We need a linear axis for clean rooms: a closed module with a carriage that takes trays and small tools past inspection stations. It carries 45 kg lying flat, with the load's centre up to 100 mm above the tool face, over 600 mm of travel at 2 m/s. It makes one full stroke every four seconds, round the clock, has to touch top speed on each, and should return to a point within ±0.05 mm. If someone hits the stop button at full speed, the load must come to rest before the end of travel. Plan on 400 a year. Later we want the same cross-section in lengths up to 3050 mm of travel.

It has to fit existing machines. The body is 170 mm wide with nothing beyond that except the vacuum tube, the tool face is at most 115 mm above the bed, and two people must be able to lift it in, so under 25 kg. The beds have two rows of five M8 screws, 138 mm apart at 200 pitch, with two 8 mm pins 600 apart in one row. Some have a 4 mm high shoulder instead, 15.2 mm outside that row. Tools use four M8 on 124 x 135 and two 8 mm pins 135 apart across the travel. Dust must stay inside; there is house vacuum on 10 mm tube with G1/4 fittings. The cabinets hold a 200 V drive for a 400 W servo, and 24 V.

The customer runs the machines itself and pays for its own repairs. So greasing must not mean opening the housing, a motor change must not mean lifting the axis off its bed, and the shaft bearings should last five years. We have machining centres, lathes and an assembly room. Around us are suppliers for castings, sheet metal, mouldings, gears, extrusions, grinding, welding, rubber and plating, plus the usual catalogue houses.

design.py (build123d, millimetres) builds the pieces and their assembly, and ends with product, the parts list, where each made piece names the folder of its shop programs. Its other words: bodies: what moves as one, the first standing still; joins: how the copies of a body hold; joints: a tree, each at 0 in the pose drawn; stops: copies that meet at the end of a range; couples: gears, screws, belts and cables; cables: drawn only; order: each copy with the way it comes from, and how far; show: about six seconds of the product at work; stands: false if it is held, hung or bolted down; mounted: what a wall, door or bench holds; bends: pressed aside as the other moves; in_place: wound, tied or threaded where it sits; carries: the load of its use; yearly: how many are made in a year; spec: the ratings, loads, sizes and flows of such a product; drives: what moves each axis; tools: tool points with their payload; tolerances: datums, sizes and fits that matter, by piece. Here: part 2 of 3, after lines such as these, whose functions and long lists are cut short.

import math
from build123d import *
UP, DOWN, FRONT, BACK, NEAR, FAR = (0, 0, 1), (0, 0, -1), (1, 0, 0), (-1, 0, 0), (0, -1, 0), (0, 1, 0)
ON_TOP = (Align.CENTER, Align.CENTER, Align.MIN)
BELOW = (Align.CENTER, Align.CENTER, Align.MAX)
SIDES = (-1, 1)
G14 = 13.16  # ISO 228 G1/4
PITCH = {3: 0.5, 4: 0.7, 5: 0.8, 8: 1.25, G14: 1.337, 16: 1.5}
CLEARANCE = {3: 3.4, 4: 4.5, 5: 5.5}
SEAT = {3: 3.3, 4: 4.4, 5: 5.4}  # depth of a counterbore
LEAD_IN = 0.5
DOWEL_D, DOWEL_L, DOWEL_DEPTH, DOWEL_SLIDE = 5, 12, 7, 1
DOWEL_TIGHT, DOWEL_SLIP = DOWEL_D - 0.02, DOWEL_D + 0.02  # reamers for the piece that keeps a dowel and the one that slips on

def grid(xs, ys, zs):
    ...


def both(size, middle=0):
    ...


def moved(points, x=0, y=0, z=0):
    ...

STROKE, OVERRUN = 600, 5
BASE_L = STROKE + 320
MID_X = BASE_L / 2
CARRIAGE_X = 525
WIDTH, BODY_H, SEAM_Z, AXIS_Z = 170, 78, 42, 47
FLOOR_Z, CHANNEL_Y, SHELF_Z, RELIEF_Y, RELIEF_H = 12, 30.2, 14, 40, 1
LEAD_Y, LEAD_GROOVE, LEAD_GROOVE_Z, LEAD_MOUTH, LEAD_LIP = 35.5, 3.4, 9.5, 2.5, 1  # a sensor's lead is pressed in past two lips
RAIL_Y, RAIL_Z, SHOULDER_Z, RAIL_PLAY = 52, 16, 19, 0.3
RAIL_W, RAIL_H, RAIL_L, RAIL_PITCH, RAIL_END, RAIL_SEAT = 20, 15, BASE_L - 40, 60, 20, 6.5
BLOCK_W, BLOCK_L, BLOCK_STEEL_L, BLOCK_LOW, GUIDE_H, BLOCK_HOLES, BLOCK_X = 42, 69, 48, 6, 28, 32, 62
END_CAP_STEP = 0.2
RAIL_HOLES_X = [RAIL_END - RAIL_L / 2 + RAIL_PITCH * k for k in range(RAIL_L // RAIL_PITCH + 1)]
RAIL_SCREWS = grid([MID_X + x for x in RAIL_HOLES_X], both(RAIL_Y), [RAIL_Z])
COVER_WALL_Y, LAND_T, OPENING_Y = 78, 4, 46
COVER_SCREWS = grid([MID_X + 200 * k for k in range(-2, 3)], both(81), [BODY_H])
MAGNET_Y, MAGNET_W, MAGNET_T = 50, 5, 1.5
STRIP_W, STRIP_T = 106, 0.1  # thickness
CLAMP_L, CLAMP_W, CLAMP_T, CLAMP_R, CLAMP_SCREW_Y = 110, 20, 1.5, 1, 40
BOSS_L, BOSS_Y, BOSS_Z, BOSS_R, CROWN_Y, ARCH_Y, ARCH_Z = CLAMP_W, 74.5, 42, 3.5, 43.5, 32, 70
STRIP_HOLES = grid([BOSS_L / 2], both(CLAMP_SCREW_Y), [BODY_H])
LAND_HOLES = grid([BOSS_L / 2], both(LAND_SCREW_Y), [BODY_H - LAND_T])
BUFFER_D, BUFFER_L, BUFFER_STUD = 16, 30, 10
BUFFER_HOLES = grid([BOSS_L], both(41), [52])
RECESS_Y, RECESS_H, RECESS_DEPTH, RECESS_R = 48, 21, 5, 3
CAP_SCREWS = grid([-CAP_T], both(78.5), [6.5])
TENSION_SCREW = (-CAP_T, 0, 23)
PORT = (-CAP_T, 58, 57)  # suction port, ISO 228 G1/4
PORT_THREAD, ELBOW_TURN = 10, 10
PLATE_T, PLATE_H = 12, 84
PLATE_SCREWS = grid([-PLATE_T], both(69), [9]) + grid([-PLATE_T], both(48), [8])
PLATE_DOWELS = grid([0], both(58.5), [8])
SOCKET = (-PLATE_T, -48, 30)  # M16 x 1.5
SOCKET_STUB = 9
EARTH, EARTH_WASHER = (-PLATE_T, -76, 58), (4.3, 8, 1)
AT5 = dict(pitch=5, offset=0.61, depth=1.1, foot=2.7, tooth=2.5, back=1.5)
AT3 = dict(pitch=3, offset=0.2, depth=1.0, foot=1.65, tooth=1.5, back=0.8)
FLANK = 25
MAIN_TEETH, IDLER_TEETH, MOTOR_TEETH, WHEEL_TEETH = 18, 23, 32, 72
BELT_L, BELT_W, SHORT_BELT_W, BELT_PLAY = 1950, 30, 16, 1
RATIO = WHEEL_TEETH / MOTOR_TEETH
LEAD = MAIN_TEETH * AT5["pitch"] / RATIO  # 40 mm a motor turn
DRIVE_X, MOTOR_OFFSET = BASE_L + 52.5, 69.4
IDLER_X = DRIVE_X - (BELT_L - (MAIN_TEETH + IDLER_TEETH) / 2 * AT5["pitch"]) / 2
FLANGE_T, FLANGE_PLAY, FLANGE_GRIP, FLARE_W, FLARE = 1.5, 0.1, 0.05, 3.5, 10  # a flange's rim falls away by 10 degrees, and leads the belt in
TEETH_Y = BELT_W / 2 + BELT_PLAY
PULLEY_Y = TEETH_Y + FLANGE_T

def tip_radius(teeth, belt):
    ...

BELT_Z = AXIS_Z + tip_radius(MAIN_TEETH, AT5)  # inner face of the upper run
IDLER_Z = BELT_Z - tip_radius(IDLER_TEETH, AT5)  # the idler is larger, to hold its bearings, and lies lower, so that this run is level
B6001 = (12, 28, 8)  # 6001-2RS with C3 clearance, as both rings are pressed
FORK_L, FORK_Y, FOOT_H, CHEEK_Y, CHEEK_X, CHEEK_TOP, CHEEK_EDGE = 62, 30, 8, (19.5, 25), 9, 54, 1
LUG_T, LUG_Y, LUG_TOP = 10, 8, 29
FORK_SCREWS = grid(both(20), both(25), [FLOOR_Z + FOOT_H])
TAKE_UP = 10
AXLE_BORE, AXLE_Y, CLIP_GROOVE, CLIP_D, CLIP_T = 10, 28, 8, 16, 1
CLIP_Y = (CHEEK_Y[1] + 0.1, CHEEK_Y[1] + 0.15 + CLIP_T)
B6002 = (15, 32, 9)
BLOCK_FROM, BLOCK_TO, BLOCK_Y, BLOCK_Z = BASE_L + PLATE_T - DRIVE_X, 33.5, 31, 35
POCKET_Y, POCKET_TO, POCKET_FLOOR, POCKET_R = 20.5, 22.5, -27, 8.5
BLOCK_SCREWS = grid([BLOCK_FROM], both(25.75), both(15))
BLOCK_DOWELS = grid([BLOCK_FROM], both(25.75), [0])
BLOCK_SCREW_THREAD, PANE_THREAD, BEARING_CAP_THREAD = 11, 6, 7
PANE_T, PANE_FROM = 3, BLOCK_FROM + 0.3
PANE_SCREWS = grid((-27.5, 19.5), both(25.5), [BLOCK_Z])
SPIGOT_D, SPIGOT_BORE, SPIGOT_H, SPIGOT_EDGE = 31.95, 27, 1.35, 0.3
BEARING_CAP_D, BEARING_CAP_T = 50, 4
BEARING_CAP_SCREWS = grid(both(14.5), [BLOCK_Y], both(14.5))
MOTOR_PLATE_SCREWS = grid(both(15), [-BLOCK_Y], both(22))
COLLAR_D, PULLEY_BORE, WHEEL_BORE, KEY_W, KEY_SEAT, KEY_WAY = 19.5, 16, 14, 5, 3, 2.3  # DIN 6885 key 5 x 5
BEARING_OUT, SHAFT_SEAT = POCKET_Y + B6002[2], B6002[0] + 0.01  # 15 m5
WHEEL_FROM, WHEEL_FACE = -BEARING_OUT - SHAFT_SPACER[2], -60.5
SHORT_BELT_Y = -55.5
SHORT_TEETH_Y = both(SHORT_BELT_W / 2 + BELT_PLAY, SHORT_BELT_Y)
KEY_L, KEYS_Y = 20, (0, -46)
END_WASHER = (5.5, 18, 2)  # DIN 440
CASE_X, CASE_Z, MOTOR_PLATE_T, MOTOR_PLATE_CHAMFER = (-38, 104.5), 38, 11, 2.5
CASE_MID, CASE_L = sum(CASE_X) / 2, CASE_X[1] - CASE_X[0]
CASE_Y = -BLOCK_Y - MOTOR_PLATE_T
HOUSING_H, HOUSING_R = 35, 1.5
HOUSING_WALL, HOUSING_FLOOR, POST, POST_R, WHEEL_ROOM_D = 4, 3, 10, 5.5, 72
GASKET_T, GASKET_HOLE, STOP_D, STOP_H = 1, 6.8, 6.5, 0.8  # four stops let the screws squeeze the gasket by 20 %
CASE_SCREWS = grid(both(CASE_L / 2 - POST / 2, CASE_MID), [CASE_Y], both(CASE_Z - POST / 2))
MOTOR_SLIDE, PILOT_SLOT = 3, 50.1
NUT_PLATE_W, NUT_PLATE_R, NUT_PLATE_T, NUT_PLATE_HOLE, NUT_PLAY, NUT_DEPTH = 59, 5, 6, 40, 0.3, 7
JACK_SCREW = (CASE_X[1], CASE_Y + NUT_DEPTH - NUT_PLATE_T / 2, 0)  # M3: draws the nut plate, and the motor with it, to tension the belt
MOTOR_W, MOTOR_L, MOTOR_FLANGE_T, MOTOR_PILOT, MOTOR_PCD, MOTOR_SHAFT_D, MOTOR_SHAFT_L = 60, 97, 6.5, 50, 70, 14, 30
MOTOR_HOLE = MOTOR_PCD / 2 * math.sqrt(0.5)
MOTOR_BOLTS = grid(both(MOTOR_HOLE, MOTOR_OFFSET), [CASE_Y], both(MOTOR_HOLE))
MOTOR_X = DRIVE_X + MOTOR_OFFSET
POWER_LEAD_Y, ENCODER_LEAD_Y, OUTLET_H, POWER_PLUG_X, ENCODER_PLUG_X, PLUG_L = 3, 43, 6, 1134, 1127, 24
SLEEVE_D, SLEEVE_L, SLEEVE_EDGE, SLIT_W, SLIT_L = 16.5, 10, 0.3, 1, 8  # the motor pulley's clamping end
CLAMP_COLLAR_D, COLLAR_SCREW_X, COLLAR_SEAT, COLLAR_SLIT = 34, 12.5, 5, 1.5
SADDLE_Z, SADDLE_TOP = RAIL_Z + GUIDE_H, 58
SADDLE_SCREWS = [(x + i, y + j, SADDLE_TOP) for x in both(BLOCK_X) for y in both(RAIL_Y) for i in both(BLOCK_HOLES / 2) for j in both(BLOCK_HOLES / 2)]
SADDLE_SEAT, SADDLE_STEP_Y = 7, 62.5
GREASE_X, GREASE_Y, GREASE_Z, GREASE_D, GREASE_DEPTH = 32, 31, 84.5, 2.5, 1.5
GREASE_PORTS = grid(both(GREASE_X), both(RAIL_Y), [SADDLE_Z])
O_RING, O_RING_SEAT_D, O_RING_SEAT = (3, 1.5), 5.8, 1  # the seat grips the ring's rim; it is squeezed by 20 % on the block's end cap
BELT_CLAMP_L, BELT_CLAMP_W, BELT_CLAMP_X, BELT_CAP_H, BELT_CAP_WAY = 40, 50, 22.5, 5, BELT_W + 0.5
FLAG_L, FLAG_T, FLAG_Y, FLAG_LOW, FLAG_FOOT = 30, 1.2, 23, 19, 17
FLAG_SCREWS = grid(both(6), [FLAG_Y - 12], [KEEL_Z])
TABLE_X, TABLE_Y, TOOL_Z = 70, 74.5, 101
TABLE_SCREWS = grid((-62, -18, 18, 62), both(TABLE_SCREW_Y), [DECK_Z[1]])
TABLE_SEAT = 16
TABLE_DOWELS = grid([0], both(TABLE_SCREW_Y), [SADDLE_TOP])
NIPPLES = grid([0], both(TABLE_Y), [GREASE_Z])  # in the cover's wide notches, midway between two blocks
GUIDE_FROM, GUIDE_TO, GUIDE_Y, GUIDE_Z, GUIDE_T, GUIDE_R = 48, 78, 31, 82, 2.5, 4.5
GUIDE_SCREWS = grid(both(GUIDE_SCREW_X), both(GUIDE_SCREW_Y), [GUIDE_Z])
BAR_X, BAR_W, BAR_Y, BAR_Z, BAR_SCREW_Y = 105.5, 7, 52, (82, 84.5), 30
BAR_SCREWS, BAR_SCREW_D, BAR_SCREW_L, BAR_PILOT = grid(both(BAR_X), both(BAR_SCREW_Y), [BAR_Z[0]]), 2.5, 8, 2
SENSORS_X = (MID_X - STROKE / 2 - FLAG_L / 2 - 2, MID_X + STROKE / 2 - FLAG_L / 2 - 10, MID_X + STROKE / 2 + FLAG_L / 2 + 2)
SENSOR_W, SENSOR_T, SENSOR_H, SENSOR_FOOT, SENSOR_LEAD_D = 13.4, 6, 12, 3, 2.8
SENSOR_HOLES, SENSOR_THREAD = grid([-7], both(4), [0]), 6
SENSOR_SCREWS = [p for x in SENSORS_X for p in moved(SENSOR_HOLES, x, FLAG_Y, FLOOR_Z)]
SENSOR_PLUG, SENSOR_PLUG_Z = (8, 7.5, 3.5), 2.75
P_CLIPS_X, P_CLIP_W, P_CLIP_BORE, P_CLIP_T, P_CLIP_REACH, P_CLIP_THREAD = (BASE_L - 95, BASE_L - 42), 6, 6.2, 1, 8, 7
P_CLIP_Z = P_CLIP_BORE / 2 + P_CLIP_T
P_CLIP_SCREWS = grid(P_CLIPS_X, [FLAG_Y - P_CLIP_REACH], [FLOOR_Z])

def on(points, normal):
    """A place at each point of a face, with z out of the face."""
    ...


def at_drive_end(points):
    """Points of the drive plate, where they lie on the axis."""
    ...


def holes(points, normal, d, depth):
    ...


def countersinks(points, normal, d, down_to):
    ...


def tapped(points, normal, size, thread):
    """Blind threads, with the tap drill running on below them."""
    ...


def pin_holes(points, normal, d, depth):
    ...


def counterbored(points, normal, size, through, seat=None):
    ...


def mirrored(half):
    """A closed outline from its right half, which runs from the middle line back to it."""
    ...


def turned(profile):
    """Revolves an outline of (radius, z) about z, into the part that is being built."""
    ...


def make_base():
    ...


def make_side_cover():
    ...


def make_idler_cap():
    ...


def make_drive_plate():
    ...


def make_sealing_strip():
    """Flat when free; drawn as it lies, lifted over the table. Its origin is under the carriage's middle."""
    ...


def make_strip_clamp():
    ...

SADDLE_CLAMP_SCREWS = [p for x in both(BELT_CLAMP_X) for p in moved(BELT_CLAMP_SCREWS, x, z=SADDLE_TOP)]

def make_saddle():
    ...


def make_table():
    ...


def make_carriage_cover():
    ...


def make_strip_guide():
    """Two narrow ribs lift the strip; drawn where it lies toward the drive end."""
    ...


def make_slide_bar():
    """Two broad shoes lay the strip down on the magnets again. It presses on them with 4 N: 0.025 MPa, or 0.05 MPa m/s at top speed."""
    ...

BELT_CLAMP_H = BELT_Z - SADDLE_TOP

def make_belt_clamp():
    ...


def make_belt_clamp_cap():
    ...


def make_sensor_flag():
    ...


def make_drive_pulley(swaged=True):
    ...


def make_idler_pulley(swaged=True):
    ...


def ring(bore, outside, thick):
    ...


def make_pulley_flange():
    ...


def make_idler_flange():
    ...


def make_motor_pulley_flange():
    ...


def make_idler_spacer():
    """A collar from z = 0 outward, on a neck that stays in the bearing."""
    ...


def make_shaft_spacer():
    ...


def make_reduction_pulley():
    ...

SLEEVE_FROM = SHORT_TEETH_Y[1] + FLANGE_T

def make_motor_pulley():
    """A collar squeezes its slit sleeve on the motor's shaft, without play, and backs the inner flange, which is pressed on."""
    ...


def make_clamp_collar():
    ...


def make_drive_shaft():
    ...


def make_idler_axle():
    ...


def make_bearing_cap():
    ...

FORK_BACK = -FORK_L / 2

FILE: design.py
def make_idler_fork():
    with BuildPart() as fork:
        with Locations((0, 0, FLOOR_Z)):
            Box(FORK_L, 2 * FORK_Y, FOOT_H, align=ON_TOP)
        with Locations(*grid([0], both(sum(CHEEK_Y) / 2), [FLOOR_Z])):
            Box(2 * CHEEK_X, CHEEK_Y[1] - CHEEK_Y[0], CHEEK_TOP - FLOOR_Z, align=ON_TOP)
        chamfer(fork.edges().group_by(Axis.Z)[-1], CHEEK_EDGE)
        with Locations((FORK_BACK + LUG_T / 2, 0, FLOOR_Z)):  # lug for the tension screw
            Box(LUG_T, 2 * LUG_Y, LUG_TOP - FLOOR_Z, align=ON_TOP)
        with BuildSketch(Plane.XY.offset(FLOOR_Z)):
            with Locations(*[p[:2] for p in FORK_SCREWS]):
                SlotCenterToCenter(TAKE_UP, CLEARANCE[5])
        extrude(amount=FOOT_H, mode=Mode.SUBTRACT)
        holes([(FORK_BACK, 0, TENSION_SCREW[2])], BACK, 5, LUG_T)
        pin_holes([(0, -CHEEK_Y[1], IDLER_Z)], NEAR, AXLE_BORE, 2 * CHEEK_Y[1])
    return fork.part


def make_pulley_block():
    with BuildPart() as block:
        with Locations((BLOCK_FROM, 0, 0)):
            Box(BLOCK_TO - BLOCK_FROM, 2 * BLOCK_Y, 2 * BLOCK_Z, align=(Align.MIN, Align.CENTER, Align.CENTER))
        with BuildSketch(Plane.XY.offset(POCKET_FLOOR)):
            with Locations((BLOCK_FROM, 0)):
                RectangleRounded(2 * (POCKET_TO - BLOCK_FROM), 2 * POCKET_Y, POCKET_R)
        extrude(amount=BLOCK_Z - POCKET_FLOOR, mode=Mode.SUBTRACT)
        holes([(0, BLOCK_Y, 0)], FAR, B6002[1], 2 * BLOCK_Y)
        for side, normal in zip(SIDES, (NEAR, FAR)):
            countersinks([(0, side * BLOCK_Y, 0)], normal, B6002[1] + 2 * LEAD_IN, B6002[1])
        tapped(BLOCK_SCREWS, BACK, 5, BLOCK_SCREW_THREAD)
        pin_holes(BLOCK_DOWELS, BACK, DOWEL_TIGHT, DOWEL_DEPTH)
        tapped(PANE_SCREWS, UP, 3, PANE_THREAD)
        tapped(BEARING_CAP_SCREWS, FAR, 3, BEARING_CAP_THREAD)
        holes(MOTOR_PLATE_SCREWS, NEAR, 5, BLOCK_Y - POCKET_Y + 2)
    return block.part


def make_window():
    with BuildPart() as pane:
        with Locations((PANE_FROM, 0, BLOCK_Z)):
            Box(BLOCK_TO - PANE_FROM, 2 * BLOCK_Y, PANE_T, align=(Align.MIN, Align.CENTER, Align.MIN))
        holes(PANE_SCREWS, DOWN, CLEARANCE[3], PANE_T)
    return pane.part


def motor_plate_outline():
    with BuildSketch(Plane.XZ.offset(BLOCK_Y)) as outline:
        with Locations((CASE_MID, 0)):
            Rectangle(CASE_L, 2 * CASE_Z)
        chamfer(outline.vertices(), MOTOR_PLATE_CHAMFER)
    return outline


def nut_pocket():
    with BuildSketch(Plane.XZ.offset(-CASE_Y)) as pocket:
        with Locations((MOTOR_OFFSET, 0)):
            RectangleRounded(NUT_PLATE_W + MOTOR_SLIDE + 2 * NUT_PLAY, NUT_PLATE_W + 2 * NUT_PLAY, NUT_PLATE_R + NUT_PLAY)
    return pocket


JACK_WALL = CASE_X[1] - MOTOR_OFFSET - (NUT_PLATE_W + MOTOR_SLIDE) / 2 - NUT_PLAY


def make_motor_plate():
    with BuildPart() as plate:
        extrude(motor_plate_outline().sketch, MOTOR_PLATE_T, dir=NEAR)
        with Locations(*on([(0, -BLOCK_Y, 0)], FAR)):
            Cylinder(SPIGOT_D / 2, SPIGOT_H, align=ON_TOP)
        chamfer(plate.edges().group_by(Axis.Y)[-1], SPIGOT_EDGE)
        holes([(0, CASE_Y, 0)], NEAR, SPIGOT_BORE, MOTOR_PLATE_T + SPIGOT_H)
        with BuildSketch(Plane.XZ.offset(BLOCK_Y)):  # the motor slides in these to tension its belt
            with Locations((MOTOR_OFFSET, 0)):
                SlotCenterToCenter(MOTOR_SLIDE, PILOT_SLOT)
            with Locations(*[(x, z) for x, _, z in MOTOR_BOLTS]):
                SlotCenterToCenter(MOTOR_SLIDE, CLEARANCE[5])
        extrude(amount=MOTOR_PLATE_T, mode=Mode.SUBTRACT)
        extrude(nut_pocket().sketch, NUT_DEPTH, dir=FAR, mode=Mode.SUBTRACT)
        holes([JACK_SCREW], FRONT, CLEARANCE[3], JACK_WALL)
        counterbored(moved(MOTOR_PLATE_SCREWS, y=-MOTOR_PLATE_T), NEAR, 5, MOTOR_PLATE_T)
        holes(CASE_SCREWS, NEAR, 4, MOTOR_PLATE_T)
    return plate.part


NUT_PLATE_HOLES = grid(both(MOTOR_HOLE), both(MOTOR_HOLE), [NUT_PLATE_T])
JACK_HOLE, JACK_THREAD = (NUT_PLATE_W / 2, 0, NUT_PLATE_T / 2), (NUT_PLATE_W - NUT_PLATE_HOLE) / 2


def make_motor_nut_plate():
    with BuildPart() as plate:
        with BuildSketch():
            RectangleRounded(NUT_PLATE_W, NUT_PLATE_W, NUT_PLATE_R)
            Circle(NUT_PLATE_HOLE / 2, mode=Mode.SUBTRACT)
        extrude(amount=NUT_PLATE_T)
        holes(NUT_PLATE_HOLES, UP, 5, NUT_PLATE_T)
        holes([JACK_HOLE], FRONT, 3, JACK_THREAD + 1)
    return plate.part


def case_outline():
    with BuildSketch() as outline:
        RectangleRounded(CASE_L, 2 * CASE_Z, HOUSING_R)
    return outline


def case_room():
    """The room in the housing, with a post left in each corner; it is widened round the large pulley."""
    x, z = CASE_L / 2, CASE_Z
    with BuildSketch() as room:
        Rectangle(2 * (x - HOUSING_WALL), 2 * (z - HOUSING_WALL))
        with GridLocations(2 * x, 2 * z, 2, 2):
            Rectangle(2 * POST, 2 * POST, mode=Mode.SUBTRACT)
        fillet([v for v in room.vertices() if abs(v.X) > x - POST + 1 or abs(v.Y) > z - POST + 1], POST_R)
        with Locations((-CASE_MID, 0)):
            Circle(WHEEL_ROOM_D / 2)
    return room


CASE_HOLES = [(x - CASE_MID, z, 0) for x, _, z in CASE_SCREWS]


def make_housing_gasket():
    with BuildPart() as gasket:
        extrude(case_outline().sketch - case_room().sketch, GASKET_T)
        holes(CASE_HOLES, DOWN, GASKET_HOLE, GASKET_T)
    return gasket.part


def make_reduction_housing():
    with BuildPart() as housing:
        extrude(case_outline().sketch, HOUSING_H)
        extrude(case_room().sketch, HOUSING_H - HOUSING_FLOOR, mode=Mode.SUBTRACT)
        with Locations(*CASE_HOLES):
            Cylinder(STOP_D / 2, STOP_H, align=BELOW)
        holes(moved(CASE_HOLES, z=HOUSING_H), UP, CLEARANCE[4], HOUSING_H + STOP_H)
    return housing.part


# ---------------------------------------------------------------- bought parts

def hex_socket(top, across, depth):
    with BuildSketch(Plane.XY.offset(top)) as socket:
        RegularPolygon(across / 2, 6, major_radius=False)
    extrude(socket.sketch, -depth, mode=Mode.SUBTRACT)


def screw(head, d, length, key):
    with BuildPart() as part:
        turned([(0, -length), (0.38 * d, -length), (d / 2, 0.12 * d - length), *head, (0, head[-1][1])])
        hex_socket(head[-1][1], key, 0.4 * d)
    return part.part


def make_cap_screw(d, length):  # ISO 4762
    r = {3: 2.75, 4: 3.5, 5: 4.25}[d]
    return screw([(d / 2, 0), (r, 0), (r, 0.9 * d), (0.9 * r, d)], d, length, {3: 2.5, 4: 3, 5: 4}[d])


def make_button_screw(d, length):  # ISO 7380
    r, h = 0.95 * d, 0.55 * d
    return screw([(d / 2, 0), (r, 0), (r, 0.15 * h), (0.9 * r, 0.4 * h), (0.7 * r, 0.75 * h), (0.42 * r, h)], d, length, {2.5: 1.5, 3: 2, 4: 2.5, 5: 3}[d])


def make_countersunk_screw(d, length):  # ISO 10642
    return screw([(d / 2, -0.62 * d), (1.12 * d, 0)], d, length, {4: 2.5}[d])


def make_o_ring():
    bore, cord = O_RING
    with BuildPart() as seal:
        Torus((bore + cord) / 2, cord / 2)
    return seal.part


def make_dowel():  # ISO 2338
    with BuildPart() as pin:
        Cylinder(DOWEL_D / 2, DOWEL_L, align=ON_TOP)
        chamfer(pin.edges().filter_by(GeomType.CIRCLE), 0.5)
    return pin.part


def make_key():  # DIN 6885 A
    with BuildPart() as key:
        with BuildSketch(Plane.YZ):
            SlotOverall(KEY_L, KEY_W, rotation=90)
        extrude(amount=KEY_W)
    return key.part


def make_clip():  # DIN 6799
    with BuildPart() as clip:
        add(ring(CLIP_GROOVE, CLIP_D, CLIP_T))
        Box(10, 0.85 * CLIP_GROOVE, CLIP_T, align=(Align.MIN, Align.CENTER, Align.MIN), mode=Mode.SUBTRACT)
    return clip.part


def make_inner_ring(bearing):
    bore, outside, width = bearing
    return ring(bore, bore + 0.32 * (outside - bore), width)


def make_outer_ring(bearing):
    bore, outside, width = bearing
    seal, race = (bore + 0.32 * (outside - bore)) / 2 + 0.1, (outside - 0.25 * (outside - bore)) / 2
    with BuildPart() as outer:
        turned([(seal, 0.3), (race, 0.3), (race, 0), (outside / 2, 0), (outside / 2, width), (race, width), (race, width - 0.3), (seal, width - 0.3)])
    return outer.part


def rail_section(play=0):
    w, h = RAIL_W / 2 + play, RAIL_H + play
    return mirrored([(w, 0), (w, 4), (w - 2.5, 6), (w - 2.5, 8.5), (w, 11), (w, h - 1.5), (w - 1.5, h)])


def make_rail():
    with BuildPart() as rail:
        with BuildSketch(Plane.YZ):
            Polygon(*rail_section(), align=None)
        extrude(amount=RAIL_L / 2, both=True)
        holes(grid(RAIL_HOLES_X, [0], [RAIL_H]), UP, 6, RAIL_H)
        holes(grid(RAIL_HOLES_X, [0], [RAIL_H]), UP, 9.5, RAIL_H - RAIL_SEAT)
    return rail.part


BLOCK_THREADS = grid(both(BLOCK_HOLES / 2), both(BLOCK_HOLES / 2), [GUIDE_H])
BLOCK_THREAD = 7


def make_ball_block():
    with BuildPart() as block:
        with Locations((0, 0, BLOCK_LOW)):
            Box(BLOCK_STEEL_L, BLOCK_W, GUIDE_H - BLOCK_LOW, align=ON_TOP)
            Box(BLOCK_L, BLOCK_W - 2 * END_CAP_STEP, GUIDE_H - BLOCK_LOW - END_CAP_STEP, align=ON_TOP)  # end caps with their wipers
        with BuildSketch(Plane.YZ):
            Polygon(*rail_section(0.05), align=None)
        extrude(amount=BLOCK_L, both=True, mode=Mode.SUBTRACT)
        holes(BLOCK_THREADS, UP, 5, BLOCK_THREAD)
        holes([(BLOCK_X - GREASE_X, 0, GUIDE_H)], UP, GREASE_D, 4)  # only the top grease port toward the carriage's middle is pierced
    return block.part


def make_belt(belt, width, first, second, distance):
    """A closed belt about z, round pulleys of so many teeth at x = 0 and x = distance; a tooth lies on x beyond the second."""
    r1, r2 = tip_radius(first, belt), tip_radius(second, belt)
    lean = math.asin((r1 - r2) / distance)

    def loop(lift):
        a, b = r1 + lift, r2 + lift
        p, q = (a * math.sin(lean), a * math.cos(lean)), (distance + b * math.sin(lean), b * math.cos(lean))
        with BuildLine() as line:
            RadiusArc((distance + b, 0), q, -b)
            Line(q, p)
            ThreePointArc(p, (-a, 0), (p[0], -p[1]))
            Line((p[0], -p[1]), (q[0], -q[1]))
            RadiusArc((q[0], -q[1]), (distance + b, 0), -b)
        return Wire(line.edges())

    cords, high, tip = loop(belt["offset"]), belt["depth"], belt["tooth"] / 2
    count, root = round(cords.length / belt["pitch"]), tip + high * math.tan(math.radians(FLANK))
    inside = []
    for k in range(count):
        for along, down in ((-root, 0), (-tip, high), (tip, high), (root, 0)):
            u = (k / count + along / cords.length) % 1
            inside.append(cords @ u + Vector(UP).cross(cords % u) * (belt["offset"] + down - 0.03))
    with BuildPart() as band:
        extrude(Face(loop(belt["back"]), [Wire.make_polygon(inside)]), width / 2, both=True)
    return band.part


def make_servo_motor():
    """The case, from its flange face along z; its leads leave toward x."""
    half = MOTOR_W / 2
    with BuildPart() as case:
        with BuildSketch() as flange:
            RectangleRounded(MOTOR_W, MOTOR_W, 4)
        extrude(amount=MOTOR_FLANGE_T)
        with BuildSketch() as stator:
            Rectangle(MOTOR_W, MOTOR_W)
            with GridLocations(MOTOR_W, MOTOR_W, 2, 2):  # flutes for the key that reaches the flange screws
                RectangleRounded(20, 20, 5, mode=Mode.SUBTRACT)
            chamfer([v for v in stator.vertices() if max(abs(v.X), abs(v.Y)) > half - 0.1], 1)
        extrude(amount=MOTOR_L)
        for z in (46, 78):  # joints of end shield and encoder cap
            with BuildSketch(Plane.XY.offset(z)):
                Rectangle(MOTOR_W, MOTOR_W)
                RectangleRounded(MOTOR_W - 2, MOTOR_W - 2, 12, mode=Mode.SUBTRACT)
            extrude(amount=1, mode=Mode.SUBTRACT)
        Cylinder(MOTOR_PILOT / 2, 3, align=BELOW)
        with Locations(*grid([half - 1], [0], (POWER_LEAD_Y + BLOCK_Y, ENCODER_LEAD_Y + BLOCK_Y))):
            Box(OUTLET_H + 1, 16, 12, align=(Align.MIN, Align.CENTER, Align.CENTER))
        holes(grid(both(MOTOR_HOLE), both(MOTOR_HOLE), [0]), DOWN, 5.5, MOTOR_FLANGE_T)
        holes([(0, 0, -3)], DOWN, MOTOR_SHAFT_D + 0.1, 23)
    return case.part


def make_motor_shaft():
    with BuildPart() as shaft:
        with Locations((0, 0, -MOTOR_SHAFT_L)):
            Cylinder(MOTOR_SHAFT_D / 2, MOTOR_SHAFT_L + 19.9, align=ON_TOP)
        chamfer(shaft.edges().group_by(Axis.Z)[0], LEAD_IN)
        holes([(0, 0, -MOTOR_SHAFT_L)], DOWN, 5, 10)
    return shaft.part


def make_plug(columns, rows):
    """A keyed plug of 4.2 mm pitch along x, with its latch on top."""
    wide, high = 4.2 * columns + 2, 4.2 * rows + 2
    with BuildPart() as plug:
        Box(PLUG_L - 9, wide + 1, high + 1, align=(Align.MIN, Align.CENTER, Align.CENTER))
        Box(PLUG_L, wide - 1, high - 1, align=(Align.MIN, Align.CENTER, Align.CENTER))
        with Locations((PLUG_L / 2, 0, high / 2)):
            Box(14, 4, 2.5, align=ON_TOP)
        with BuildSketch(Plane.YZ.offset(PLUG_L)):
            with GridLocations(4.2, 4.2, columns, rows):
                Rectangle(2.8, 2.8)
        extrude(amount=-8, mode=Mode.SUBTRACT)
    return plug.part


def make_sensor_plug():
    with BuildPart() as plug:
        with Locations((0, 0, SENSOR_PLUG_Z)):
            Box(*SENSOR_PLUG, align=(Align.MIN, Align.CENTER, Align.CENTER))
    return plug.part


def make_sensor():
    with BuildPart() as sensor:
        Box(SENSOR_T, SENSOR_W, SENSOR_H, align=ON_TOP)
        Box(11, SENSOR_W, SENSOR_FOOT, align=(Align.MAX, Align.CENTER, Align.MIN))
        with Locations((0, 0, SENSOR_H)):
            Box(SENSOR_T, 6, 6.5, align=BELOW, mode=Mode.SUBTRACT)
        holes(SENSOR_HOLES, DOWN, 3.2, SENSOR_FOOT)
        add(make_sensor_plug(), mode=Mode.SUBTRACT)
    return sensor.part


def make_p_clip():
    with BuildPart() as clip:
        with BuildSketch(Plane.YZ):
            with Locations((0, P_CLIP_Z)):
                Circle(P_CLIP_Z)
            Rectangle(P_CLIP_REACH + 4, 2 * P_CLIP_T, align=(Align.MAX, Align.MIN))
            with Locations((0, P_CLIP_Z)):
                Circle(P_CLIP_BORE / 2, mode=Mode.SUBTRACT)
        extrude(amount=P_CLIP_W / 2, both=True)
        holes([(0, -P_CLIP_REACH, 0)], DOWN, 3.2, 2 * P_CLIP_T)
    return clip.part


def make_sensor_socket():  # M12, A-coded, with an M16 x 1.5 thread for the panel
    with BuildPart() as socket:
        with BuildSketch():
            RegularPolygon(9.5, 6, major_radius=False)
        extrude(amount=4)
        Cylinder(8, SOCKET_STUB, align=BELOW)
        Cylinder(6, 15, align=ON_TOP)
        holes([(0, 0, 15)], UP, 9.5, 9)
        with Locations((0, 0, 6), *grid(both(1.8), both(1.8), [6])):
            Cylinder(0.5, 6, align=ON_TOP)
    return socket.part


ELBOW_HEX, ELBOW_D, ELBOW_Z, ELBOW_ARM, ELBOW_BORE, ELBOW_NECK, ELBOW_NECK_L, ELBOW_STUB = 7, 17, 16, 23, 7.5, 11, 4, 7


def make_elbow_stem():  # G1/4
    with BuildPart() as stem:
        with BuildSketch():
            RegularPolygon(ELBOW_D / 2, 6, major_radius=False)
        extrude(amount=ELBOW_HEX)
        Cylinder(G14 / 2, ELBOW_STUB, align=BELOW)
        Cylinder(ELBOW_NECK / 2, ELBOW_HEX + ELBOW_NECK_L, align=ON_TOP)
        holes([(0, 0, -ELBOW_STUB)], DOWN, ELBOW_BORE, ELBOW_STUB + ELBOW_HEX + ELBOW_NECK_L)
    return stem.part


def make_elbow_body():  # push-in end for 10 mm tube, along x
    r, mouth = ELBOW_D / 2, [(ELBOW_ARM, 0, ELBOW_Z)]
    with BuildPart() as body:
        with Locations((0, 0, ELBOW_HEX)):
            Cylinder(r - 0.3, ELBOW_Z + r - ELBOW_HEX, align=ON_TOP)
        fillet(body.edges().group_by(Axis.Z)[-1], 1.5)
        with Locations(*on([(0, 0, ELBOW_Z)], FRONT)):
            Cylinder(r - 1.5, ELBOW_ARM - 1, align=ON_TOP)
        with Locations(*on([(r - 3, 0, ELBOW_Z)], FRONT)):
            Cylinder(r, ELBOW_ARM - r + 0.5, align=ON_TOP)
        with Locations(*on(mouth, FRONT)):  # release ring
            Cylinder(r - 0.3, 1.5, align=BELOW)
        holes([(0, 0, ELBOW_HEX)], DOWN, ELBOW_NECK, ELBOW_NECK_L)
        holes([(0, 0, ELBOW_HEX)], DOWN, ELBOW_BORE, ELBOW_Z + 4 - ELBOW_HEX)
        holes(mouth, FRONT, ELBOW_BORE - 0.5, ELBOW_ARM)
        holes(mouth, FRONT, 10, 16)
    return body.part


def make_buffer():
    with BuildPart() as buffer:
        Cylinder(BUFFER_D / 2, BUFFER_L, align=ON_TOP)
        fillet(buffer.edges().group_by(Axis.Z)[-1], 2)
        Cylinder(2.5, BUFFER_STUD, align=BELOW)
    return buffer.part


def make_nipple():  # flush type, M5
    with BuildPart() as nipple:
        with BuildSketch():
            RegularPolygon(3, 6, major_radius=False)
        extrude(amount=2.5)
        Cylinder(2.5, 5, align=BELOW)
        holes([(0, 0, 2.5)], UP, 1.5, 7.5)
        countersinks([(0, 0, 2.5)], UP, 4, 1.5)
    return nipple.part


def make_magnet_strip():
    with BuildPart() as magnet:
        Box(BASE_L - 2, MAGNET_W, MAGNET_T, align=BELOW)
    return magnet.part


def along_y(x, y=0, z=AXIS_Z):
    """The place of a round piece whose z runs along y."""
    return Location((x, y, z), (-90, 0, 0))


def outward(x, middle, half, z=AXIS_Z):
    """The places of a near and a far round piece, each with its z pointing away from the other."""
    return [Location((x, middle + side * half, z), (-90 * side, 0, 0)) for side in SIDES]


if __name__ == "__main__":
    carriage, drive = Location((CARRIAGE_X, 0, 0)), Location((DRIVE_X, 0, AXIS_Z))
    drive_end, idler, half_turn = Location((BASE_L, 0, 0), (0, 0, 180)), Location((IDLER_X, 0, 0)), Rot(0, 0, 180)
    ends, case = (Location(), drive_end), Location((DRIVE_X + CASE_MID, CASE_Y, AXIS_Z), (90, 0, 0))
    collar = along_y(MOTOR_X, SLEEVE_FROM)
    motor_flanges = outward(MOTOR_X, SHORT_BELT_Y, SHORT_BELT_W / 2 + BELT_PLAY)
    belt_rise, belt_span = math.degrees(math.atan2(AXIS_Z - IDLER_Z, DRIVE_X - IDLER_X)), math.hypot(AXIS_Z - IDLER_Z, DRIVE_X - IDLER_X)
    elbow = Plane(PORT, x_dir=FAR, z_dir=BACK).location * Rot(0, 0, -ELBOW_TURN)
    m5x16, m3x8, m4x10 = make_cap_screw(5, 16), make_button_screw(3, 8), make_button_screw(4, 10)
    dowel, rail, ball_block, sensor = make_dowel(), make_rail(), make_ball_block(), make_sensor()
    assembly = Compound(children=[
        Location() * make_base(),  # Base-1
        *[Location((MID_X, y, RAIL_Z)) * rail for y in both(RAIL_Y)],  # Guide rail
        *[place * m5x16 for place in on(moved(RAIL_SCREWS, z=RAIL_SEAT), UP)],  # Rail screw
        *[carriage * Location(p, (0, 0, 180 * (p[0] > 0))) * ball_block for p in grid(both(BLOCK_X), both(RAIL_Y), [RAIL_Z])],  # Ball block
        *[Location((x, FLAG_Y, FLOOR_Z)) * sensor for x in SENSORS_X[::2]],  # Limit sensor
        Location((SENSORS_X[1], FLAG_Y, FLOOR_Z)) * sensor,  # Home sensor-1
        *[place * m3x8 for place in on(moved(SENSOR_SCREWS, z=SENSOR_FOOT), UP)],  # Sensor screw
        *[Location((x, FLAG_Y, FLOOR_Z)) * make_sensor_plug() for x in SENSORS_X],  # Sensor plug
        *[Location((x, FLAG_Y, FLOOR_Z)) * make_p_clip() for x in P_CLIPS_X],  # Cable clip
        *[place * m3x8 for place in on(moved(P_CLIP_SCREWS, z=2 * P_CLIP_T), UP)],  # Cable clip screw

        idler * make_idler_fork(),  # Idler fork-1
        along_y(IDLER_X, 0, IDLER_Z) * make_idler_pulley(),  # Idler pulley-1
        *[place * make_idler_flange() for place in outward(IDLER_X, 0, TEETH_Y, IDLER_Z)],  # Idler flange
        *[along_y(IDLER_X, y, IDLER_Z) * make_outer_ring(B6001) for y in (-PULLEY_Y, PULLEY_Y - B6001[2])],  # Idler bearing outer ring
        *[along_y(IDLER_X, y, IDLER_Z) * make_inner_ring(B6001) for y in (-PULLEY_Y, PULLEY_Y - B6001[2])],  # Idler bearing inner ring
        *[place * make_idler_spacer() for place in outward(IDLER_X, 0, PULLEY_Y, IDLER_Z)],  # Idler spacer
        along_y(IDLER_X, 0, IDLER_Z) * make_idler_axle(),  # Idler axle-1
        *[along_y(IDLER_X, y, IDLER_Z) * Rot(0, 0, 90) * make_clip() for y in (-CLIP_Y[0] - CLIP_T, CLIP_Y[0])],  # Axle clip
        *[idler * place * make_cap_screw(5, 20) for place in on(moved(FORK_SCREWS, z=1), UP)],  # Fork screw
        *[idler * place * ring(5.3, 10, 1) for place in on(FORK_SCREWS, UP)],  # Fork washer

        Location() * make_idler_cap(),  # Idler cap-1
        *[place * make_cap_screw(4, 16) for place in on(moved(CAP_SCREWS, SEAT[4]), BACK)],  # Cap screw
        *[place * make_cap_screw(5, 35) for place in on(moved([TENSION_SCREW], RECESS_DEPTH), BACK)],  # Tension screw
        elbow * make_elbow_stem(),  # Elbow stem-1
        elbow * make_elbow_body(),  # Elbow body-1
        *[end * place * make_buffer() for end in ends for place in on(BUFFER_HOLES, FRONT)],  # Buffer

        drive_end * make_drive_plate(),  # Drive plate-1
        *[drive_end * place * m5x16 for place in on(moved(PLATE_SCREWS, SEAT[5]), BACK)],  # Plate screw
        *[drive_end * place * dowel for place in on(moved(PLATE_DOWELS, -DOWEL_L / 2), FRONT)],  # Plate dowel
        *[drive_end * place * make_sensor_socket() for place in on([SOCKET], BACK)],  # Sensor socket
        *[drive_end * place * ring(*EARTH_WASHER) for place in on([EARTH], BACK)],  # Earth washer
        *[drive_end * place * make_button_screw(4, 8) for place in on(moved([EARTH], -EARTH_WASHER[2]), BACK)],  # Earth screw
        drive * make_pulley_block(),  # Pulley block-1
        *[drive * place * m5x16 for place in on(moved(BLOCK_SCREWS, SEAT[5] - PLATE_T), BACK)],  # Block screw
        *[drive * place * dowel for place in on(moved(BLOCK_DOWELS, -DOWEL_L / 2), FRONT)],  # Block dowel
        along_y(DRIVE_X) * make_drive_shaft(),  # Drive shaft-1
        along_y(DRIVE_X) * make_drive_pulley(),  # Drive pulley-1
        *[place * make_pulley_flange() for place in outward(DRIVE_X, 0, TEETH_Y) + motor_flanges[1:]],  # Pulley flange
        *[along_y(DRIVE_X + d / 2 - KEY_SEAT, y) * make_key() for y, d in zip(KEYS_Y, (PULLEY_BORE, WHEEL_BORE))],  # Key
        *[along_y(DRIVE_X, y) * make_outer_ring(B6002) for y in (-BEARING_OUT, POCKET_Y)],  # Shaft bearing outer ring
        *[along_y(DRIVE_X, y) * make_inner_ring(B6002) for y in (-BEARING_OUT, POCKET_Y)],  # Shaft bearing inner ring
        *[along_y(DRIVE_X, y) * make_shaft_spacer() for y in (-POCKET_Y, WHEEL_FROM)],  # Shaft spacer
        along_y(DRIVE_X, BLOCK_Y) * make_bearing_cap(),  # Bearing cap-1
        *[drive * place * make_button_screw(3, 10) for place in on(moved(BEARING_CAP_SCREWS, y=BEARING_CAP_T), FAR)],  # Bearing cap screw
        drive * make_window(),  # Window-1
        *[drive * place * m3x8 for place in on(moved(PANE_SCREWS, z=PANE_T), UP)],  # Window screw
        drive * make_motor_plate(),  # Motor plate-1
        *[drive * place * m5x16 for place in on(moved(MOTOR_PLATE_SCREWS, y=SEAT[5] - MOTOR_PLATE_T), NEAR)],  # Motor plate screw
        along_y(DRIVE_X) * make_reduction_pulley(),  # Reduction pulley-1
        along_y(DRIVE_X, WHEEL_FACE - END_WASHER[2]) * ring(*END_WASHER),  # End washer-1
        *[place * make_cap_screw(5, 12) for place in on([(DRIVE_X, WHEEL_FACE - END_WASHER[2], AXIS_Z)], NEAR)],  # Shaft screw, thread lock

        along_y(MOTOR_X, -BLOCK_Y) * make_servo_motor(),  # Servo motor-1
        along_y(MOTOR_X, -BLOCK_Y) * make_motor_shaft(),  # Motor shaft-1
        Location((POWER_PLUG_X, POWER_LEAD_Y, AXIS_Z)) * make_plug(2, 2),  # Power plug-1

        Location((ENCODER_PLUG_X, ENCODER_LEAD_Y, AXIS_Z)) * make_plug(3, 2),  # Encoder plug-1
        along_y(MOTOR_X) * make_motor_pulley(),  # Motor pulley-1
        collar * make_clamp_collar(),  # Clamp collar-1
        *[collar * place * make_cap_screw(4, 16) for place in on([(COLLAR_SCREW_X, COLLAR_SEAT, SLEEVE_L / 2)], FAR)],  # Collar screw, thread lock
        motor_flanges[0] * make_motor_pulley_flange(),  # Motor pulley flange-1
        *[place * make_button_screw(5, 12) for place in on([(MOTOR_X, SHORT_TEETH_Y[0] - FLANGE_T, AXIS_Z)], NEAR)],  # Motor pulley screw, thread lock
        *[drive * place * m5x16 for place in on(moved(MOTOR_BOLTS, y=MOTOR_PLATE_T + MOTOR_FLANGE_T), FAR)],  # Motor screw
        along_y(MOTOR_X, CASE_Y + NUT_DEPTH - NUT_PLATE_T) * make_motor_nut_plate(),  # Motor nut plate-1
        *[drive * place * make_cap_screw(3, 12) for place in on([JACK_SCREW], FRONT)],  # Motor tension screw
        along_y(DRIVE_X, SHORT_BELT_Y) * make_belt(AT3, SHORT_BELT_W, WHEEL_TEETH, MOTOR_TEETH, MOTOR_OFFSET),  # Reduction belt-1
        case * make_housing_gasket(),  # Housing gasket-1
        case * Pos(0, 0, STOP_H) * make_reduction_housing(),  # Reduction housing-1
        *[drive * place * make_cap_screw(4, 45) for place in on(moved(CASE_SCREWS, y=-STOP_H - HOUSING_H), NEAR)],  # Housing screw

        carriage * make_saddle(),  # Saddle-1
        *[carriage * place * make_cap_screw(5, 12) for place in on(moved(SADDLE_SCREWS, z=-SADDLE_SEAT), UP)],  # Saddle screw
        *[carriage * Location(p) * make_o_ring() for p in moved(GREASE_PORTS, z=(O_RING_SEAT - END_CAP_STEP) / 2)],  # Grease port O-ring
        carriage * make_sensor_flag(),  # Sensor flag-1
        *[carriage * place * m3x8 for place in on(moved(FLAG_SCREWS, z=-FLAG_T), DOWN)],  # Flag screw, thread lock
        along_y(IDLER_X, 0, IDLER_Z) * Rot(0, 0, -belt_rise) * make_belt(AT5, BELT_W, IDLER_TEETH, MAIN_TEETH, belt_span),  # Main belt-1
        *[carriage * Pos(x, 0, SADDLE_TOP) * make_belt_clamp() for x in both(BELT_CLAMP_X)],  # Belt clamp
        *[carriage * Pos(x, 0, BELT_Z) * make_belt_clamp_cap() for x in both(BELT_CLAMP_X)],  # Belt clamp cap
        *[carriage * place * make_cap_screw(4, 20) for place in on(moved(SADDLE_CLAMP_SCREWS, z=BELT_CLAMP_H + BELT_CAP_H), UP)],  # Belt clamp screw
        carriage * make_table(),  # Table-1
        *[carriage * place * dowel for place in on(moved(TABLE_DOWELS, z=-DOWEL_L / 2), UP)],  # Table dowel
        *[carriage * place * make_cap_screw(5, 25) for place in on(moved(TABLE_SCREWS, z=-TABLE_SEAT), UP)],  # Table screw
        *[carriage * Location(p, (-90 * side, 0, 0)) * make_nipple() for p, side in zip(NIPPLES, SIDES)],  # Grease nipple
        *[carriage * turn * make_strip_guide() for turn in (half_turn, Location())],  # Strip guide
        *[carriage * place * m3x8 for place in on(moved(GUIDE_SCREWS, z=GUIDE_T), UP)],  # Guide screw, thread lock
        carriage * make_carriage_cover(),  # Carriage cover-1
        *[carriage * Pos(x, 0, 0) * make_slide_bar() for x in both(BAR_X)],  # Slide bar
        *[carriage * place * make_button_screw(BAR_SCREW_D, BAR_SCREW_L) for place in on(BAR_SCREWS, DOWN)],  # Slide bar screw

        *[Pos(MID_X, 0, 0) * turn * make_side_cover() for turn in (half_turn, Location())],  # Side cover
        *[Pos(MID_X, y, BODY_H) * make_magnet_strip() for y in both(MAGNET_Y)],  # Magnet strip
        *[place * make_cap_screw(3, 40) for place in on(moved(COVER_SCREWS, z=-SEAT[3]), UP)],  # Side cover screw
        *[end * place * make_countersunk_screw(4, 10) for end in ends for place in on(moved(LAND_HOLES, z=LAND_T - 0.07), UP)],  # Land screw
        Pos(CARRIAGE_X, 0, BODY_H) * make_sealing_strip(),  # Sealing strip-1
        *[end * Pos(BOSS_L / 2, 0, BODY_H + STRIP_T) * make_strip_clamp() for end in ends],  # Strip clamp
        *[end * place * m4x10 for end in ends for place in on(moved(STRIP_HOLES, z=STRIP_T + CLAMP_T), UP)],  # Strip screw
    ])


def copies(name, *numbers):
    """Names of copies: 1 to n, or from one number to another."""
    first, last = numbers if len(numbers) == 2 else (1, numbers[0])
    return [f"{name}-{k}" for k in range(first, last + 1)]


def made(name, material, finish, **more):
    return {name: {"folder": name.lower().replace(" ", "_"), "material": material, "finish": finish, **more}}


def put(names, way=UP, travel=60, **more):
    return {"put": names if isinstance(names, list) else [names], "from": list(way), "travel": travel, **more}


def group(name, *steps):
    return {"group": name, "steps": list(steps)}


def bearing(name, k):
    return [f"{name} bearing inner ring-{k}", f"{name} bearing outer ring-{k}"]


def lead(d, *points):
    return {"d": d, "finish": "black rubber", "through": [["frame", p, FRONT] for p in points]}


def sensor_lead(x, angle, *way):
    """From a sensor's plug through both clips to the back of the socket; angle is its place in the bundle."""
    y, z = (SENSOR_LEAD_D / math.sqrt(3) * f(math.radians(angle)) for f in (math.cos, math.sin))
    bundle = grid(P_CLIPS_X, [FLAG_Y], [FLOOR_Z + P_CLIP_Z]) + moved(at_drive_end([SOCKET]), -SOCKET_STUB)
    return lead(SENSOR_LEAD_D, (x + SENSOR_PLUG[0], FLAG_Y, FLOOR_Z + SENSOR_PLUG_Z), *way, *moved(bundle, 0, y, z))


def thread(male, d, start, end):
    return {"male": male, "d": d, "pitch": PITCH[d], "from": list(start), "to": list(end)}


PROFILE, BILLET, ANODISED, SATIN = "aluminium 6063-T6", "aluminium 6061-T6", "aluminium", "#808284 stainless steel"
MOTOR = "AC servo motor 400 W 200 V, 60 mm flange, 3000 rpm, 1.27 N m, with 17-bit encoder"
GUIDE = "profile rail guide size 20, low type"
ELBOW = "push-in elbow G1/4 for 10 mm tube"
SENSOR = {"bought": "slotted optical sensor 24 V 15 mA NPN, with a 4-pin socket", "finish": "black plastic", "material": "PBT-GF30", "grams": 3}
FASTENERS = {
    "ISO4762 M3x12": ["Motor tension screw"], "ISO4762 M3x40": ["Side cover screw"],
    "ISO4762 M4x16": ["Cap screw", "Collar screw, thread lock"], "ISO4762 M4x20": ["Belt clamp screw"], "ISO4762 M4x45": ["Housing screw"],
    "ISO4762 M5x12": ["Saddle screw", "Shaft screw, thread lock"], "ISO4762 M5x20": ["Fork screw"], "ISO4762 M5x25": ["Table screw"], "ISO4762 M5x35": ["Tension screw"],
    "ISO4762 M5x16": ["Rail screw", "Plate screw", "Block screw", "Motor plate screw", "Motor screw"],
    "ISO7380 M3x8": ["Sensor screw", "Cable clip screw", "Flag screw, thread lock", "Guide screw, thread lock", "Window screw"], "ISO7380 M3x10": ["Bearing cap screw"],
    "ISO7380 M4x8": ["Earth screw"], "ISO7380 M4x10": ["Strip screw"], "ISO7380 M5x12": ["Motor pulley screw, thread lock"],
    "ISO10642 M4x10": ["Land screw"], "ISO7089 M5": ["Fork washer"], "DIN6799 8": ["Axle clip"],
    "ISO2338 5x12": ["Plate dowel", "Block dowel", "Table dowel"],
    "BEARING 6001": ["Idler bearing inner ring", "Idler bearing outer ring"], "BEARING 6002": ["Shaft bearing inner ring", "Shaft bearing outer ring"]}
TRAVEL = [MID_X - STROKE / 2 - CARRIAGE_X, MID_X + STROKE / 2 - CARRIAGE_X]
ELBOW_MOUTH = (PORT[0] - ELBOW_Z, PORT[1] + (ELBOW_ARM - 2) * math.cos(math.radians(ELBOW_TURN)), PORT[2] + (ELBOW_ARM - 2) * math.sin(math.radians(ELBOW_TURN)))
MOTOR_SIDE = MOTOR_X + MOTOR_W / 2 + OUTLET_H
MOTOR_TORQUES, BELT_EFFICIENCY, DRAG = (1.27, 3.8), 0.96, 10  # N m rated and peak; of each belt; N for the blocks' seals and the strip
RATED_THRUST, PEAK_THRUST = (round(2000 * math.pi * torque / LEAD * BELT_EFFICIENCY ** 2 - DRAG) for torque in MOTOR_TORQUES)

product = {
    "name": "Clean-room belt-driven linear axis, 170 mm wide",
    "yearly": 400,
    "pieces": {
        **made("Base", PROFILE, ANODISED), **made("Side cover", PROFILE, ANODISED), **made("Table", PROFILE, ANODISED),
        **made("Idler cap", BILLET, ANODISED), **made("Drive plate", BILLET, ANODISED), **made("Saddle", BILLET, ANODISED),
        **made("Belt clamp", PROFILE, ANODISED), **made("Belt clamp cap", BILLET, ANODISED), **made("Idler fork", BILLET, ANODISED),
        **made("Pulley block", BILLET, ANODISED), **made("Bearing cap", BILLET, ANODISED), **made("Motor plate", BILLET, ANODISED),
        **made("Reduction housing", BILLET, ANODISED), **made("Reduction pulley", BILLET, ANODISED), **made("Clamp collar", BILLET, ANODISED),
        **made("Drive pulley", BILLET, ANODISED, set=True), **made("Idler pulley", BILLET, ANODISED, set=True),
        **made("Pulley flange", BILLET, ANODISED), **made("Idler flange", BILLET, ANODISED), **made("Motor pulley flange", BILLET, ANODISED),
        **made("Drive shaft", "steel C45", "nickel"), **made("Idler axle", "steel C45", "nickel"), **made("Motor pulley", BILLET, ANODISED),
        **made("Idler spacer", "stainless steel 303", "stainless steel"), **made("Shaft spacer", "stainless steel 303", "stainless steel"),
        **made("Sealing strip", "stainless spring steel 301", SATIN, flexible=True),
        **made("Strip clamp", "stainless steel 304", SATIN), **made("Sensor flag", "stainless steel 304", "stainless steel"),
        **made("Motor nut plate", "mild steel S235", "nickel"),
        **made("Carriage cover", "ABS", "white plastic"), **made("Strip guide", "acetal (POM)", "white plastic"), **made("Slide bar", "acetal (POM)", "white plastic"),
        **made("Window", "PC", "clear"), **made("Housing gasket", "rubber NBR", "black rubber"),
        **{name: {"bought": size, "finish": "steel" if size.startswith(("BEARING", "ISO2338")) else "nickel"} for size, names in FASTENERS.items() for name in names},
        "Servo motor": {"bought": MOTOR, "finish": "black paint", "material": "aluminium A380", "grams": 1240},
        "Motor shaft": {"bought": MOTOR, "finish": "steel", "material": "steel C45", "grams": 60, "threads": [thread(False, 5, (0, 0, -MOTOR_SHAFT_L), (0, 0, 10 - MOTOR_SHAFT_L))]},
        "Power plug": {"bought": "4-pin motor power plug, 4.2 mm pitch, 9 A", "finish": "black plastic", "material": "PA6", "grams": 4},
        "Encoder plug": {"bought": "6-pin encoder plug, 4.2 mm pitch", "finish": "black plastic", "material": "PA6", "grams": 6},
        "Guide rail": {"bought": f"{GUIDE}: rail 20 x 15 x {RAIL_L}", "finish": "steel", "material": "bearing steel 100Cr6", "grams": 1820},
        "Ball block": {"bought": f"{GUIDE}: ball block", "finish": "steel", "material": "bearing steel 100Cr6", "grams": 240,
                       "threads": [thread(False, 5, p, moved([p], z=-BLOCK_THREAD)[0]) for p in BLOCK_THREADS]},
        # The main belt is cut from the roll, and its two ends lie in the two clamps; it is drawn closed and standing still
        "Main belt": {"bought": f"toothed belt AT5, 30 mm wide, {BELT_L} long, polyurethane with steel cords", "finish": "white plastic", "material": "TPU", "grams": 200},
        "Reduction belt": {"bought": "endless toothed belt AT3, 3 mm pitch, 16 mm wide, 300 long", "finish": "black rubber", "material": "TPU", "grams": 11},
        "Limit sensor": SENSOR, "Home sensor": SENSOR,
        "Sensor socket": {"bought": "M12 panel socket, 5 pins, 4 A", "finish": "nickel", "material": "brass C360", "grams": 18, "threads": [thread(True, 16, (0, 0, 0), (0, 0, -SOCKET_STUB))]},
        "Elbow stem": {"bought": ELBOW, "finish": "nickel", "material": "brass C360", "grams": 15, "threads": [thread(True, G14, (0, 0, 0), (0, 0, -ELBOW_STUB))]},
        "Elbow body": {"bought": ELBOW, "finish": "white plastic", "material": "PBT-GF30", "grams": 8},
        "Buffer": {"bought": "urethane buffer 16 x 30 with M5 stud", "finish": "black rubber", "material": "TPU", "grams": 10, "threads": [thread(True, 5, (0, 0, 0), (0, 0, -BUFFER_STUD))]},
        "Grease nipple": {"bought": "flush grease nipple M5", "finish": "nickel", "material": "brass C360", "grams": 1, "threads": [thread(True, 5, (0, 0, 0), (0, 0, -5))]},
        "Slide bar screw": {"bought": "thread-forming screw for plastics 2.5 x 8, pan head", "finish": "nickel", "material": "bolt steel 23MnB4", "grams": 0.4,
                            "threads": [{"male": True, "d": BAR_SCREW_D, "pitch": -1.1, "from": [0, 0, 0], "to": [0, 0, -BAR_SCREW_L]}]},
        "Sensor plug": {"bought": "keyed 4-pin sensor plug, 1.5 mm pitch", "finish": "white plastic", "material": "PA6", "grams": 0.3},
        "Cable clip": {"bought": "P-clip for a 6 mm bundle, M3", "finish": "white plastic", "material": "PA6", "grams": 0.5},
        "Earth washer": {"bought": "serrated lock washer DIN 6798 A 4.3", "finish": "steel", "material": "spring steel", "grams": 0.2},
        "Grease port O-ring": {"bought": "ORING 3x1.5", "finish": "black rubber", "material": "rubber NBR"},
        "Magnet strip": {"bought": "rubber magnet strip 5 x 1.5, self-adhesive", "finish": "black rubber", "material": "rubber", "grams": 25},
        "Key": {"bought": "parallel key DIN 6885 A 5 x 5 x 20", "finish": "steel", "material": "steel C45", "grams": 4},
        "End washer": {"bought": "large washer DIN 440 5.5 x 18 x 2", "finish": "steel", "material": "mild steel S235", "grams": 4},
    },
    "bodies": {
        "frame": ["Base-1"],
        "carriage": ["Saddle-1", "Table-1", "Carriage cover-1", "Sensor flag-1", *copies("Ball block", 4), *copies("Saddle screw", 16), *copies("Flag screw, thread lock", 2),
                     *copies("Belt clamp", 2), *copies("Belt clamp cap", 2), *copies("Belt clamp screw", 8), *copies("Table dowel", 2), *copies("Table screw", 8),
                     *copies("Grease nipple", 2), *copies("Strip guide", 2), *copies("Slide bar", 2), *copies("Slide bar screw", 4),
                     *copies("Guide screw, thread lock", 4), *copies("Grease port O-ring", 4)],
        "drive shaft": ["Drive shaft-1", "Drive pulley-1", "Reduction pulley-1", "End washer-1", "Shaft screw, thread lock-1", *copies("Pulley flange", 2), *copies("Key", 2),
                        *copies("Shaft bearing inner ring", 2), *copies("Shaft spacer", 2)],
        "idler": ["Idler pulley-1", *copies("Idler flange", 2), *copies("Idler bearing outer ring", 2)],
        "rotor": ["Motor shaft-1", "Motor pulley-1", "Pulley flange-3", "Clamp collar-1", "Collar screw, thread lock-1", "Motor pulley flange-1", "Motor pulley screw, thread lock-1"],
    },
    "joins": [
        *[[pulley, name, "stake"] for pulley, piece in (("Idler pulley-1", "Idler flange"), ("Drive pulley-1", "Pulley flange")) for name in copies(piece, 2)],
        *[[f"Idler spacer-{k}", f"Idler bearing inner ring-{k}", "press"] for k in (1, 2)], ["Pulley flange-3", "Motor pulley-1", "press"],
        ["Housing gasket-1", "Reduction housing-1", "glue"],  # cut from self-adhesive sheet
        *[[name, seat, "press"] for piece, seat in (("Idler bearing outer ring", "Idler pulley-1"), ("Shaft bearing inner ring", "Drive shaft-1"), ("Plate dowel", "Base-1"),
                                                    ("Block dowel", "Pulley block-1"), ("Table dowel", "Saddle-1")) for name in copies(piece, 2)],
        *[[name, "Idler axle-1", "snap"] for name in copies("Axle clip", 2)],
        *[[f"Magnet strip-{k}", f"Side cover-{k}", "glue"] for k in (1, 2)],
        *[[f"Sensor plug-{k + 1}", name, "press"] for k, name in enumerate(("Limit sensor-1", "Home sensor-1", "Limit sensor-2"))],  # plugs with a friction lock
        ["Clamp collar-1", "Motor pulley-1", "clamp"], ["Carriage cover-1", "Table-1", "snap"],
        ["Elbow body-1", "Elbow stem-1", "press"],  # sold as one, with a stiff sealed swivel between them
    ],
    # The idler fork (5 mm each way) and the motor (1.5 mm each way) slide to tension their belts; they are drawn locked, with no joint
    "joints": [
        {"name": "travel", "type": "slide", "on": "frame", "moves": "carriage", "at": [CARRIAGE_X, 0, SADDLE_Z], "axis": FRONT, "range": TRAVEL},
        {"name": "drive shaft", "type": "hinge", "on": "frame", "moves": "drive shaft", "at": [DRIVE_X, 0, AXIS_Z], "axis": FAR},
        {"name": "idler", "type": "hinge", "on": "frame", "moves": "idler", "at": [IDLER_X, 0, IDLER_Z], "axis": FAR},
        {"name": "rotor", "type": "hinge", "on": "frame", "moves": "rotor", "at": [MOTOR_X, -BLOCK_Y, AXIS_Z], "axis": FAR},
    ],
    # The motor drives the shaft, and the shaft the carriage; the couples are written from the carriage back
    "couples": [
        {"follows": "drive shaft", "drive": "travel", "ratio": 360 / (LEAD * RATIO), "between": ["Drive pulley-1", "Belt clamp-2"], "belt": "Main belt-1"},
        {"follows": "idler", "drive": "drive shaft", "ratio": MAIN_TEETH / IDLER_TEETH, "between": ["Idler pulley-1", "Drive pulley-1"], "belt": "Main belt-1"},
        {"follows": "rotor", "drive": "drive shaft", "ratio": RATIO, "between": ["Motor pulley-1", "Reduction pulley-1"], "belt": "Reduction belt-1"},
    ],
    "bends": [["Sealing strip-1", name] for name in ("Table-1", "Carriage cover-1", *copies("Strip guide", 2), *copies("Slide bar", 2), *copies("Slide bar screw", 4),
                                                    *copies("Guide screw, thread lock", 4))],
    # Before losses, the peak pulls 249 N in the reduction belt (12 teeth in mesh bear 365 N at 3000 rpm) and 597 N in the main belt (9 teeth bear 650 N at top speed).
    "drives": [{"joint": "travel", "by": ["Servo motor-1", "Motor shaft-1"], "rated": RATED_THRUST, "peak": PEAK_THRUST, "speed": 2000, "brake": False}],
    "tools": [{"on": "Table-1", "at": [CARRIAGE_X, 0, TOOL_Z], "payload_kg": 45}],
    # Supply: the servo drive (200 V AC, 2.8 A rated, 8.4 A peak, with its braking resistor) and the 24 V DC supply stand in a cabinet.
    # Motor: U, V, W and earth by the power lead (4 x 0.5 mm2) and the 4-pin plug. It has no brake; the drive's overload relay and a 10 A breaker guard it.
    # Encoder: 5 V, 0.2 A and serial data from the drive, by the encoder lead and the 6-pin plug.
    # Home and limit sensors: 24 V, 15 mA each, by plugs and leads of their own to the M12 socket (24 V, 0 V, three NPN outputs to the drive's inputs); the limits open on a fault.
    # Stop button: in the cabinet, a category 1 stop to IEC 60204-1. The safety relay's instant contact works the drive's quick-stop input, and its delayed contacts
    # open the torque-off inputs 0.3 s later. Peak force stops the full load from 2 m/s in 0.18 s and 178 mm: sooner than its own ramp would, so within the stroke.
    # Loss of mains, drive fault or torque-off: the drive's dynamic brake, a relay that closes without power, shorts U, V and W through resistors.
    # The earth screw bonds the body.
    "cables": [
        lead(5, (MOTOR_SIDE, POWER_LEAD_Y, AXIS_Z), (POWER_PLUG_X, POWER_LEAD_Y, AXIS_Z)),
        lead(5, (MOTOR_SIDE, ENCODER_LEAD_Y, AXIS_Z), (ENCODER_PLUG_X, ENCODER_LEAD_Y, AXIS_Z)),
        sensor_lead(SENSORS_X[0], -30, (SENSORS_X[0] + 35, LEAD_Y, SHELF_Z + 2), *grid((SENSORS_X[0] + 70, MID_X, SENSORS_X[1]), [LEAD_Y], [LEAD_GROOVE_Z + SENSOR_LEAD_D / 2]),
                    (SENSORS_X[2] + 10, LEAD_Y, SHELF_Z + 2)),
        sensor_lead(SENSORS_X[1], 90, *grid((SENSORS_X[1] + 30, SENSORS_X[2] + 5), [CHANNEL_Y + 1.8], [SHELF_Z + 2])),
        sensor_lead(SENSORS_X[2], 210),
    ],
    "order": [
        put("Base-1"), put(copies("Guide rail", 2)), put(copies("Rail screw", len(RAIL_SCREWS))),
        put(copies("Ball block", 3, 4), FRONT, 400), put(copies("Ball block", 2), BACK, 520),
        put([*copies("Limit sensor", 2), "Home sensor-1"]), put(copies("Sensor screw", 6)), put(copies("Plate dowel", 2), FRONT, 20),
        # Each spacer is pressed into its loose bearing, whose inner ring lies on the anvil. A sleeve on the outer ring then presses the bearing into the pulley: no force passes the balls.
        *[group(f"idler bearing {k}", put(bearing("Idler", k)), put(f"Idler spacer-{k}", way, 20)) for k, way in ((1, NEAR), (2, FAR))],
        group("idler pulley", put("Idler pulley-1"), put("Idler flange-1", NEAR, 20), put("Idler flange-2", FAR, 20),
              put("@idler bearing 1", NEAR, 20), put("@idler bearing 2", FAR, 20)),
        group("idler", put("Idler fork-1"), put("@idler pulley"), put("Idler axle-1", NEAR, 70), put(copies("Axle clip", 2), UP, 30)),
        put("@idler"), put(copies("Fork washer", 4)), put(copies("Fork screw", 4)),
        group("drive pulley", put("Drive pulley-1"), put("Pulley flange-1", NEAR, 20), put("Pulley flange-2", FAR, 20)),
        group("shaft", put("Drive shaft-1"), put("Key-1", FRONT, 20), put(bearing("Shaft", 2), FAR, 20)),
        group("drive", put("Pulley block-1"), put("@drive pulley", UP, 70), put("@shaft", FAR, 100), put("Shaft spacer-1", NEAR), put(bearing("Shaft", 1), NEAR),
              put("Shaft spacer-2", NEAR), put("Key-2", FRONT, 20), put("Bearing cap-1", FAR, 20), put(copies("Bearing cap screw", 4), FAR, 20),
              put("Motor plate-1", NEAR), put(copies("Motor plate screw", 4), NEAR), put("Reduction pulley-1", NEAR),
              put("End washer-1", NEAR, 20), put("Shaft screw, thread lock-1", NEAR, 30), put(copies("Block dowel", 2), BACK, 20), put("Drive plate-1", BACK),
              put(copies("Block screw", 4), BACK), put(copies("Buffer", 3, 4), BACK), put("Sensor socket-1", FRONT, 30),
              put("Earth washer-1", FRONT, 20), put("Earth screw-1", FRONT, 20)),
        put("@drive", FRONT, 80), put(copies("Plate screw", 4), FRONT, 25),
        put(copies("Sensor plug", 3), FRONT, 10), put(copies("Cable clip", 2)), put(copies("Cable clip screw", 2)),
        group("saddle", put("Saddle-1"), put("Sensor flag-1", DOWN), put(copies("Flag screw, thread lock", 2), DOWN), put(copies("Table dowel", 2)),
              put(copies("Grease port O-ring", 4), DOWN, 20)),
        put("@saddle"), put(copies("Saddle screw", 16)),  # the near blocks are pressed against the keel and tightened first
        put(copies("Belt clamp", 2)), {"put": ["Main belt-1"], "in_place": "threaded"},
        put(copies("Belt clamp cap", 2)), put(copies("Belt clamp screw", 8)),
        group("idler cap", put("Idler cap-1"), put(copies("Buffer", 2), FRONT), put(["Elbow stem-1", "Elbow body-1"], BACK, 20)),
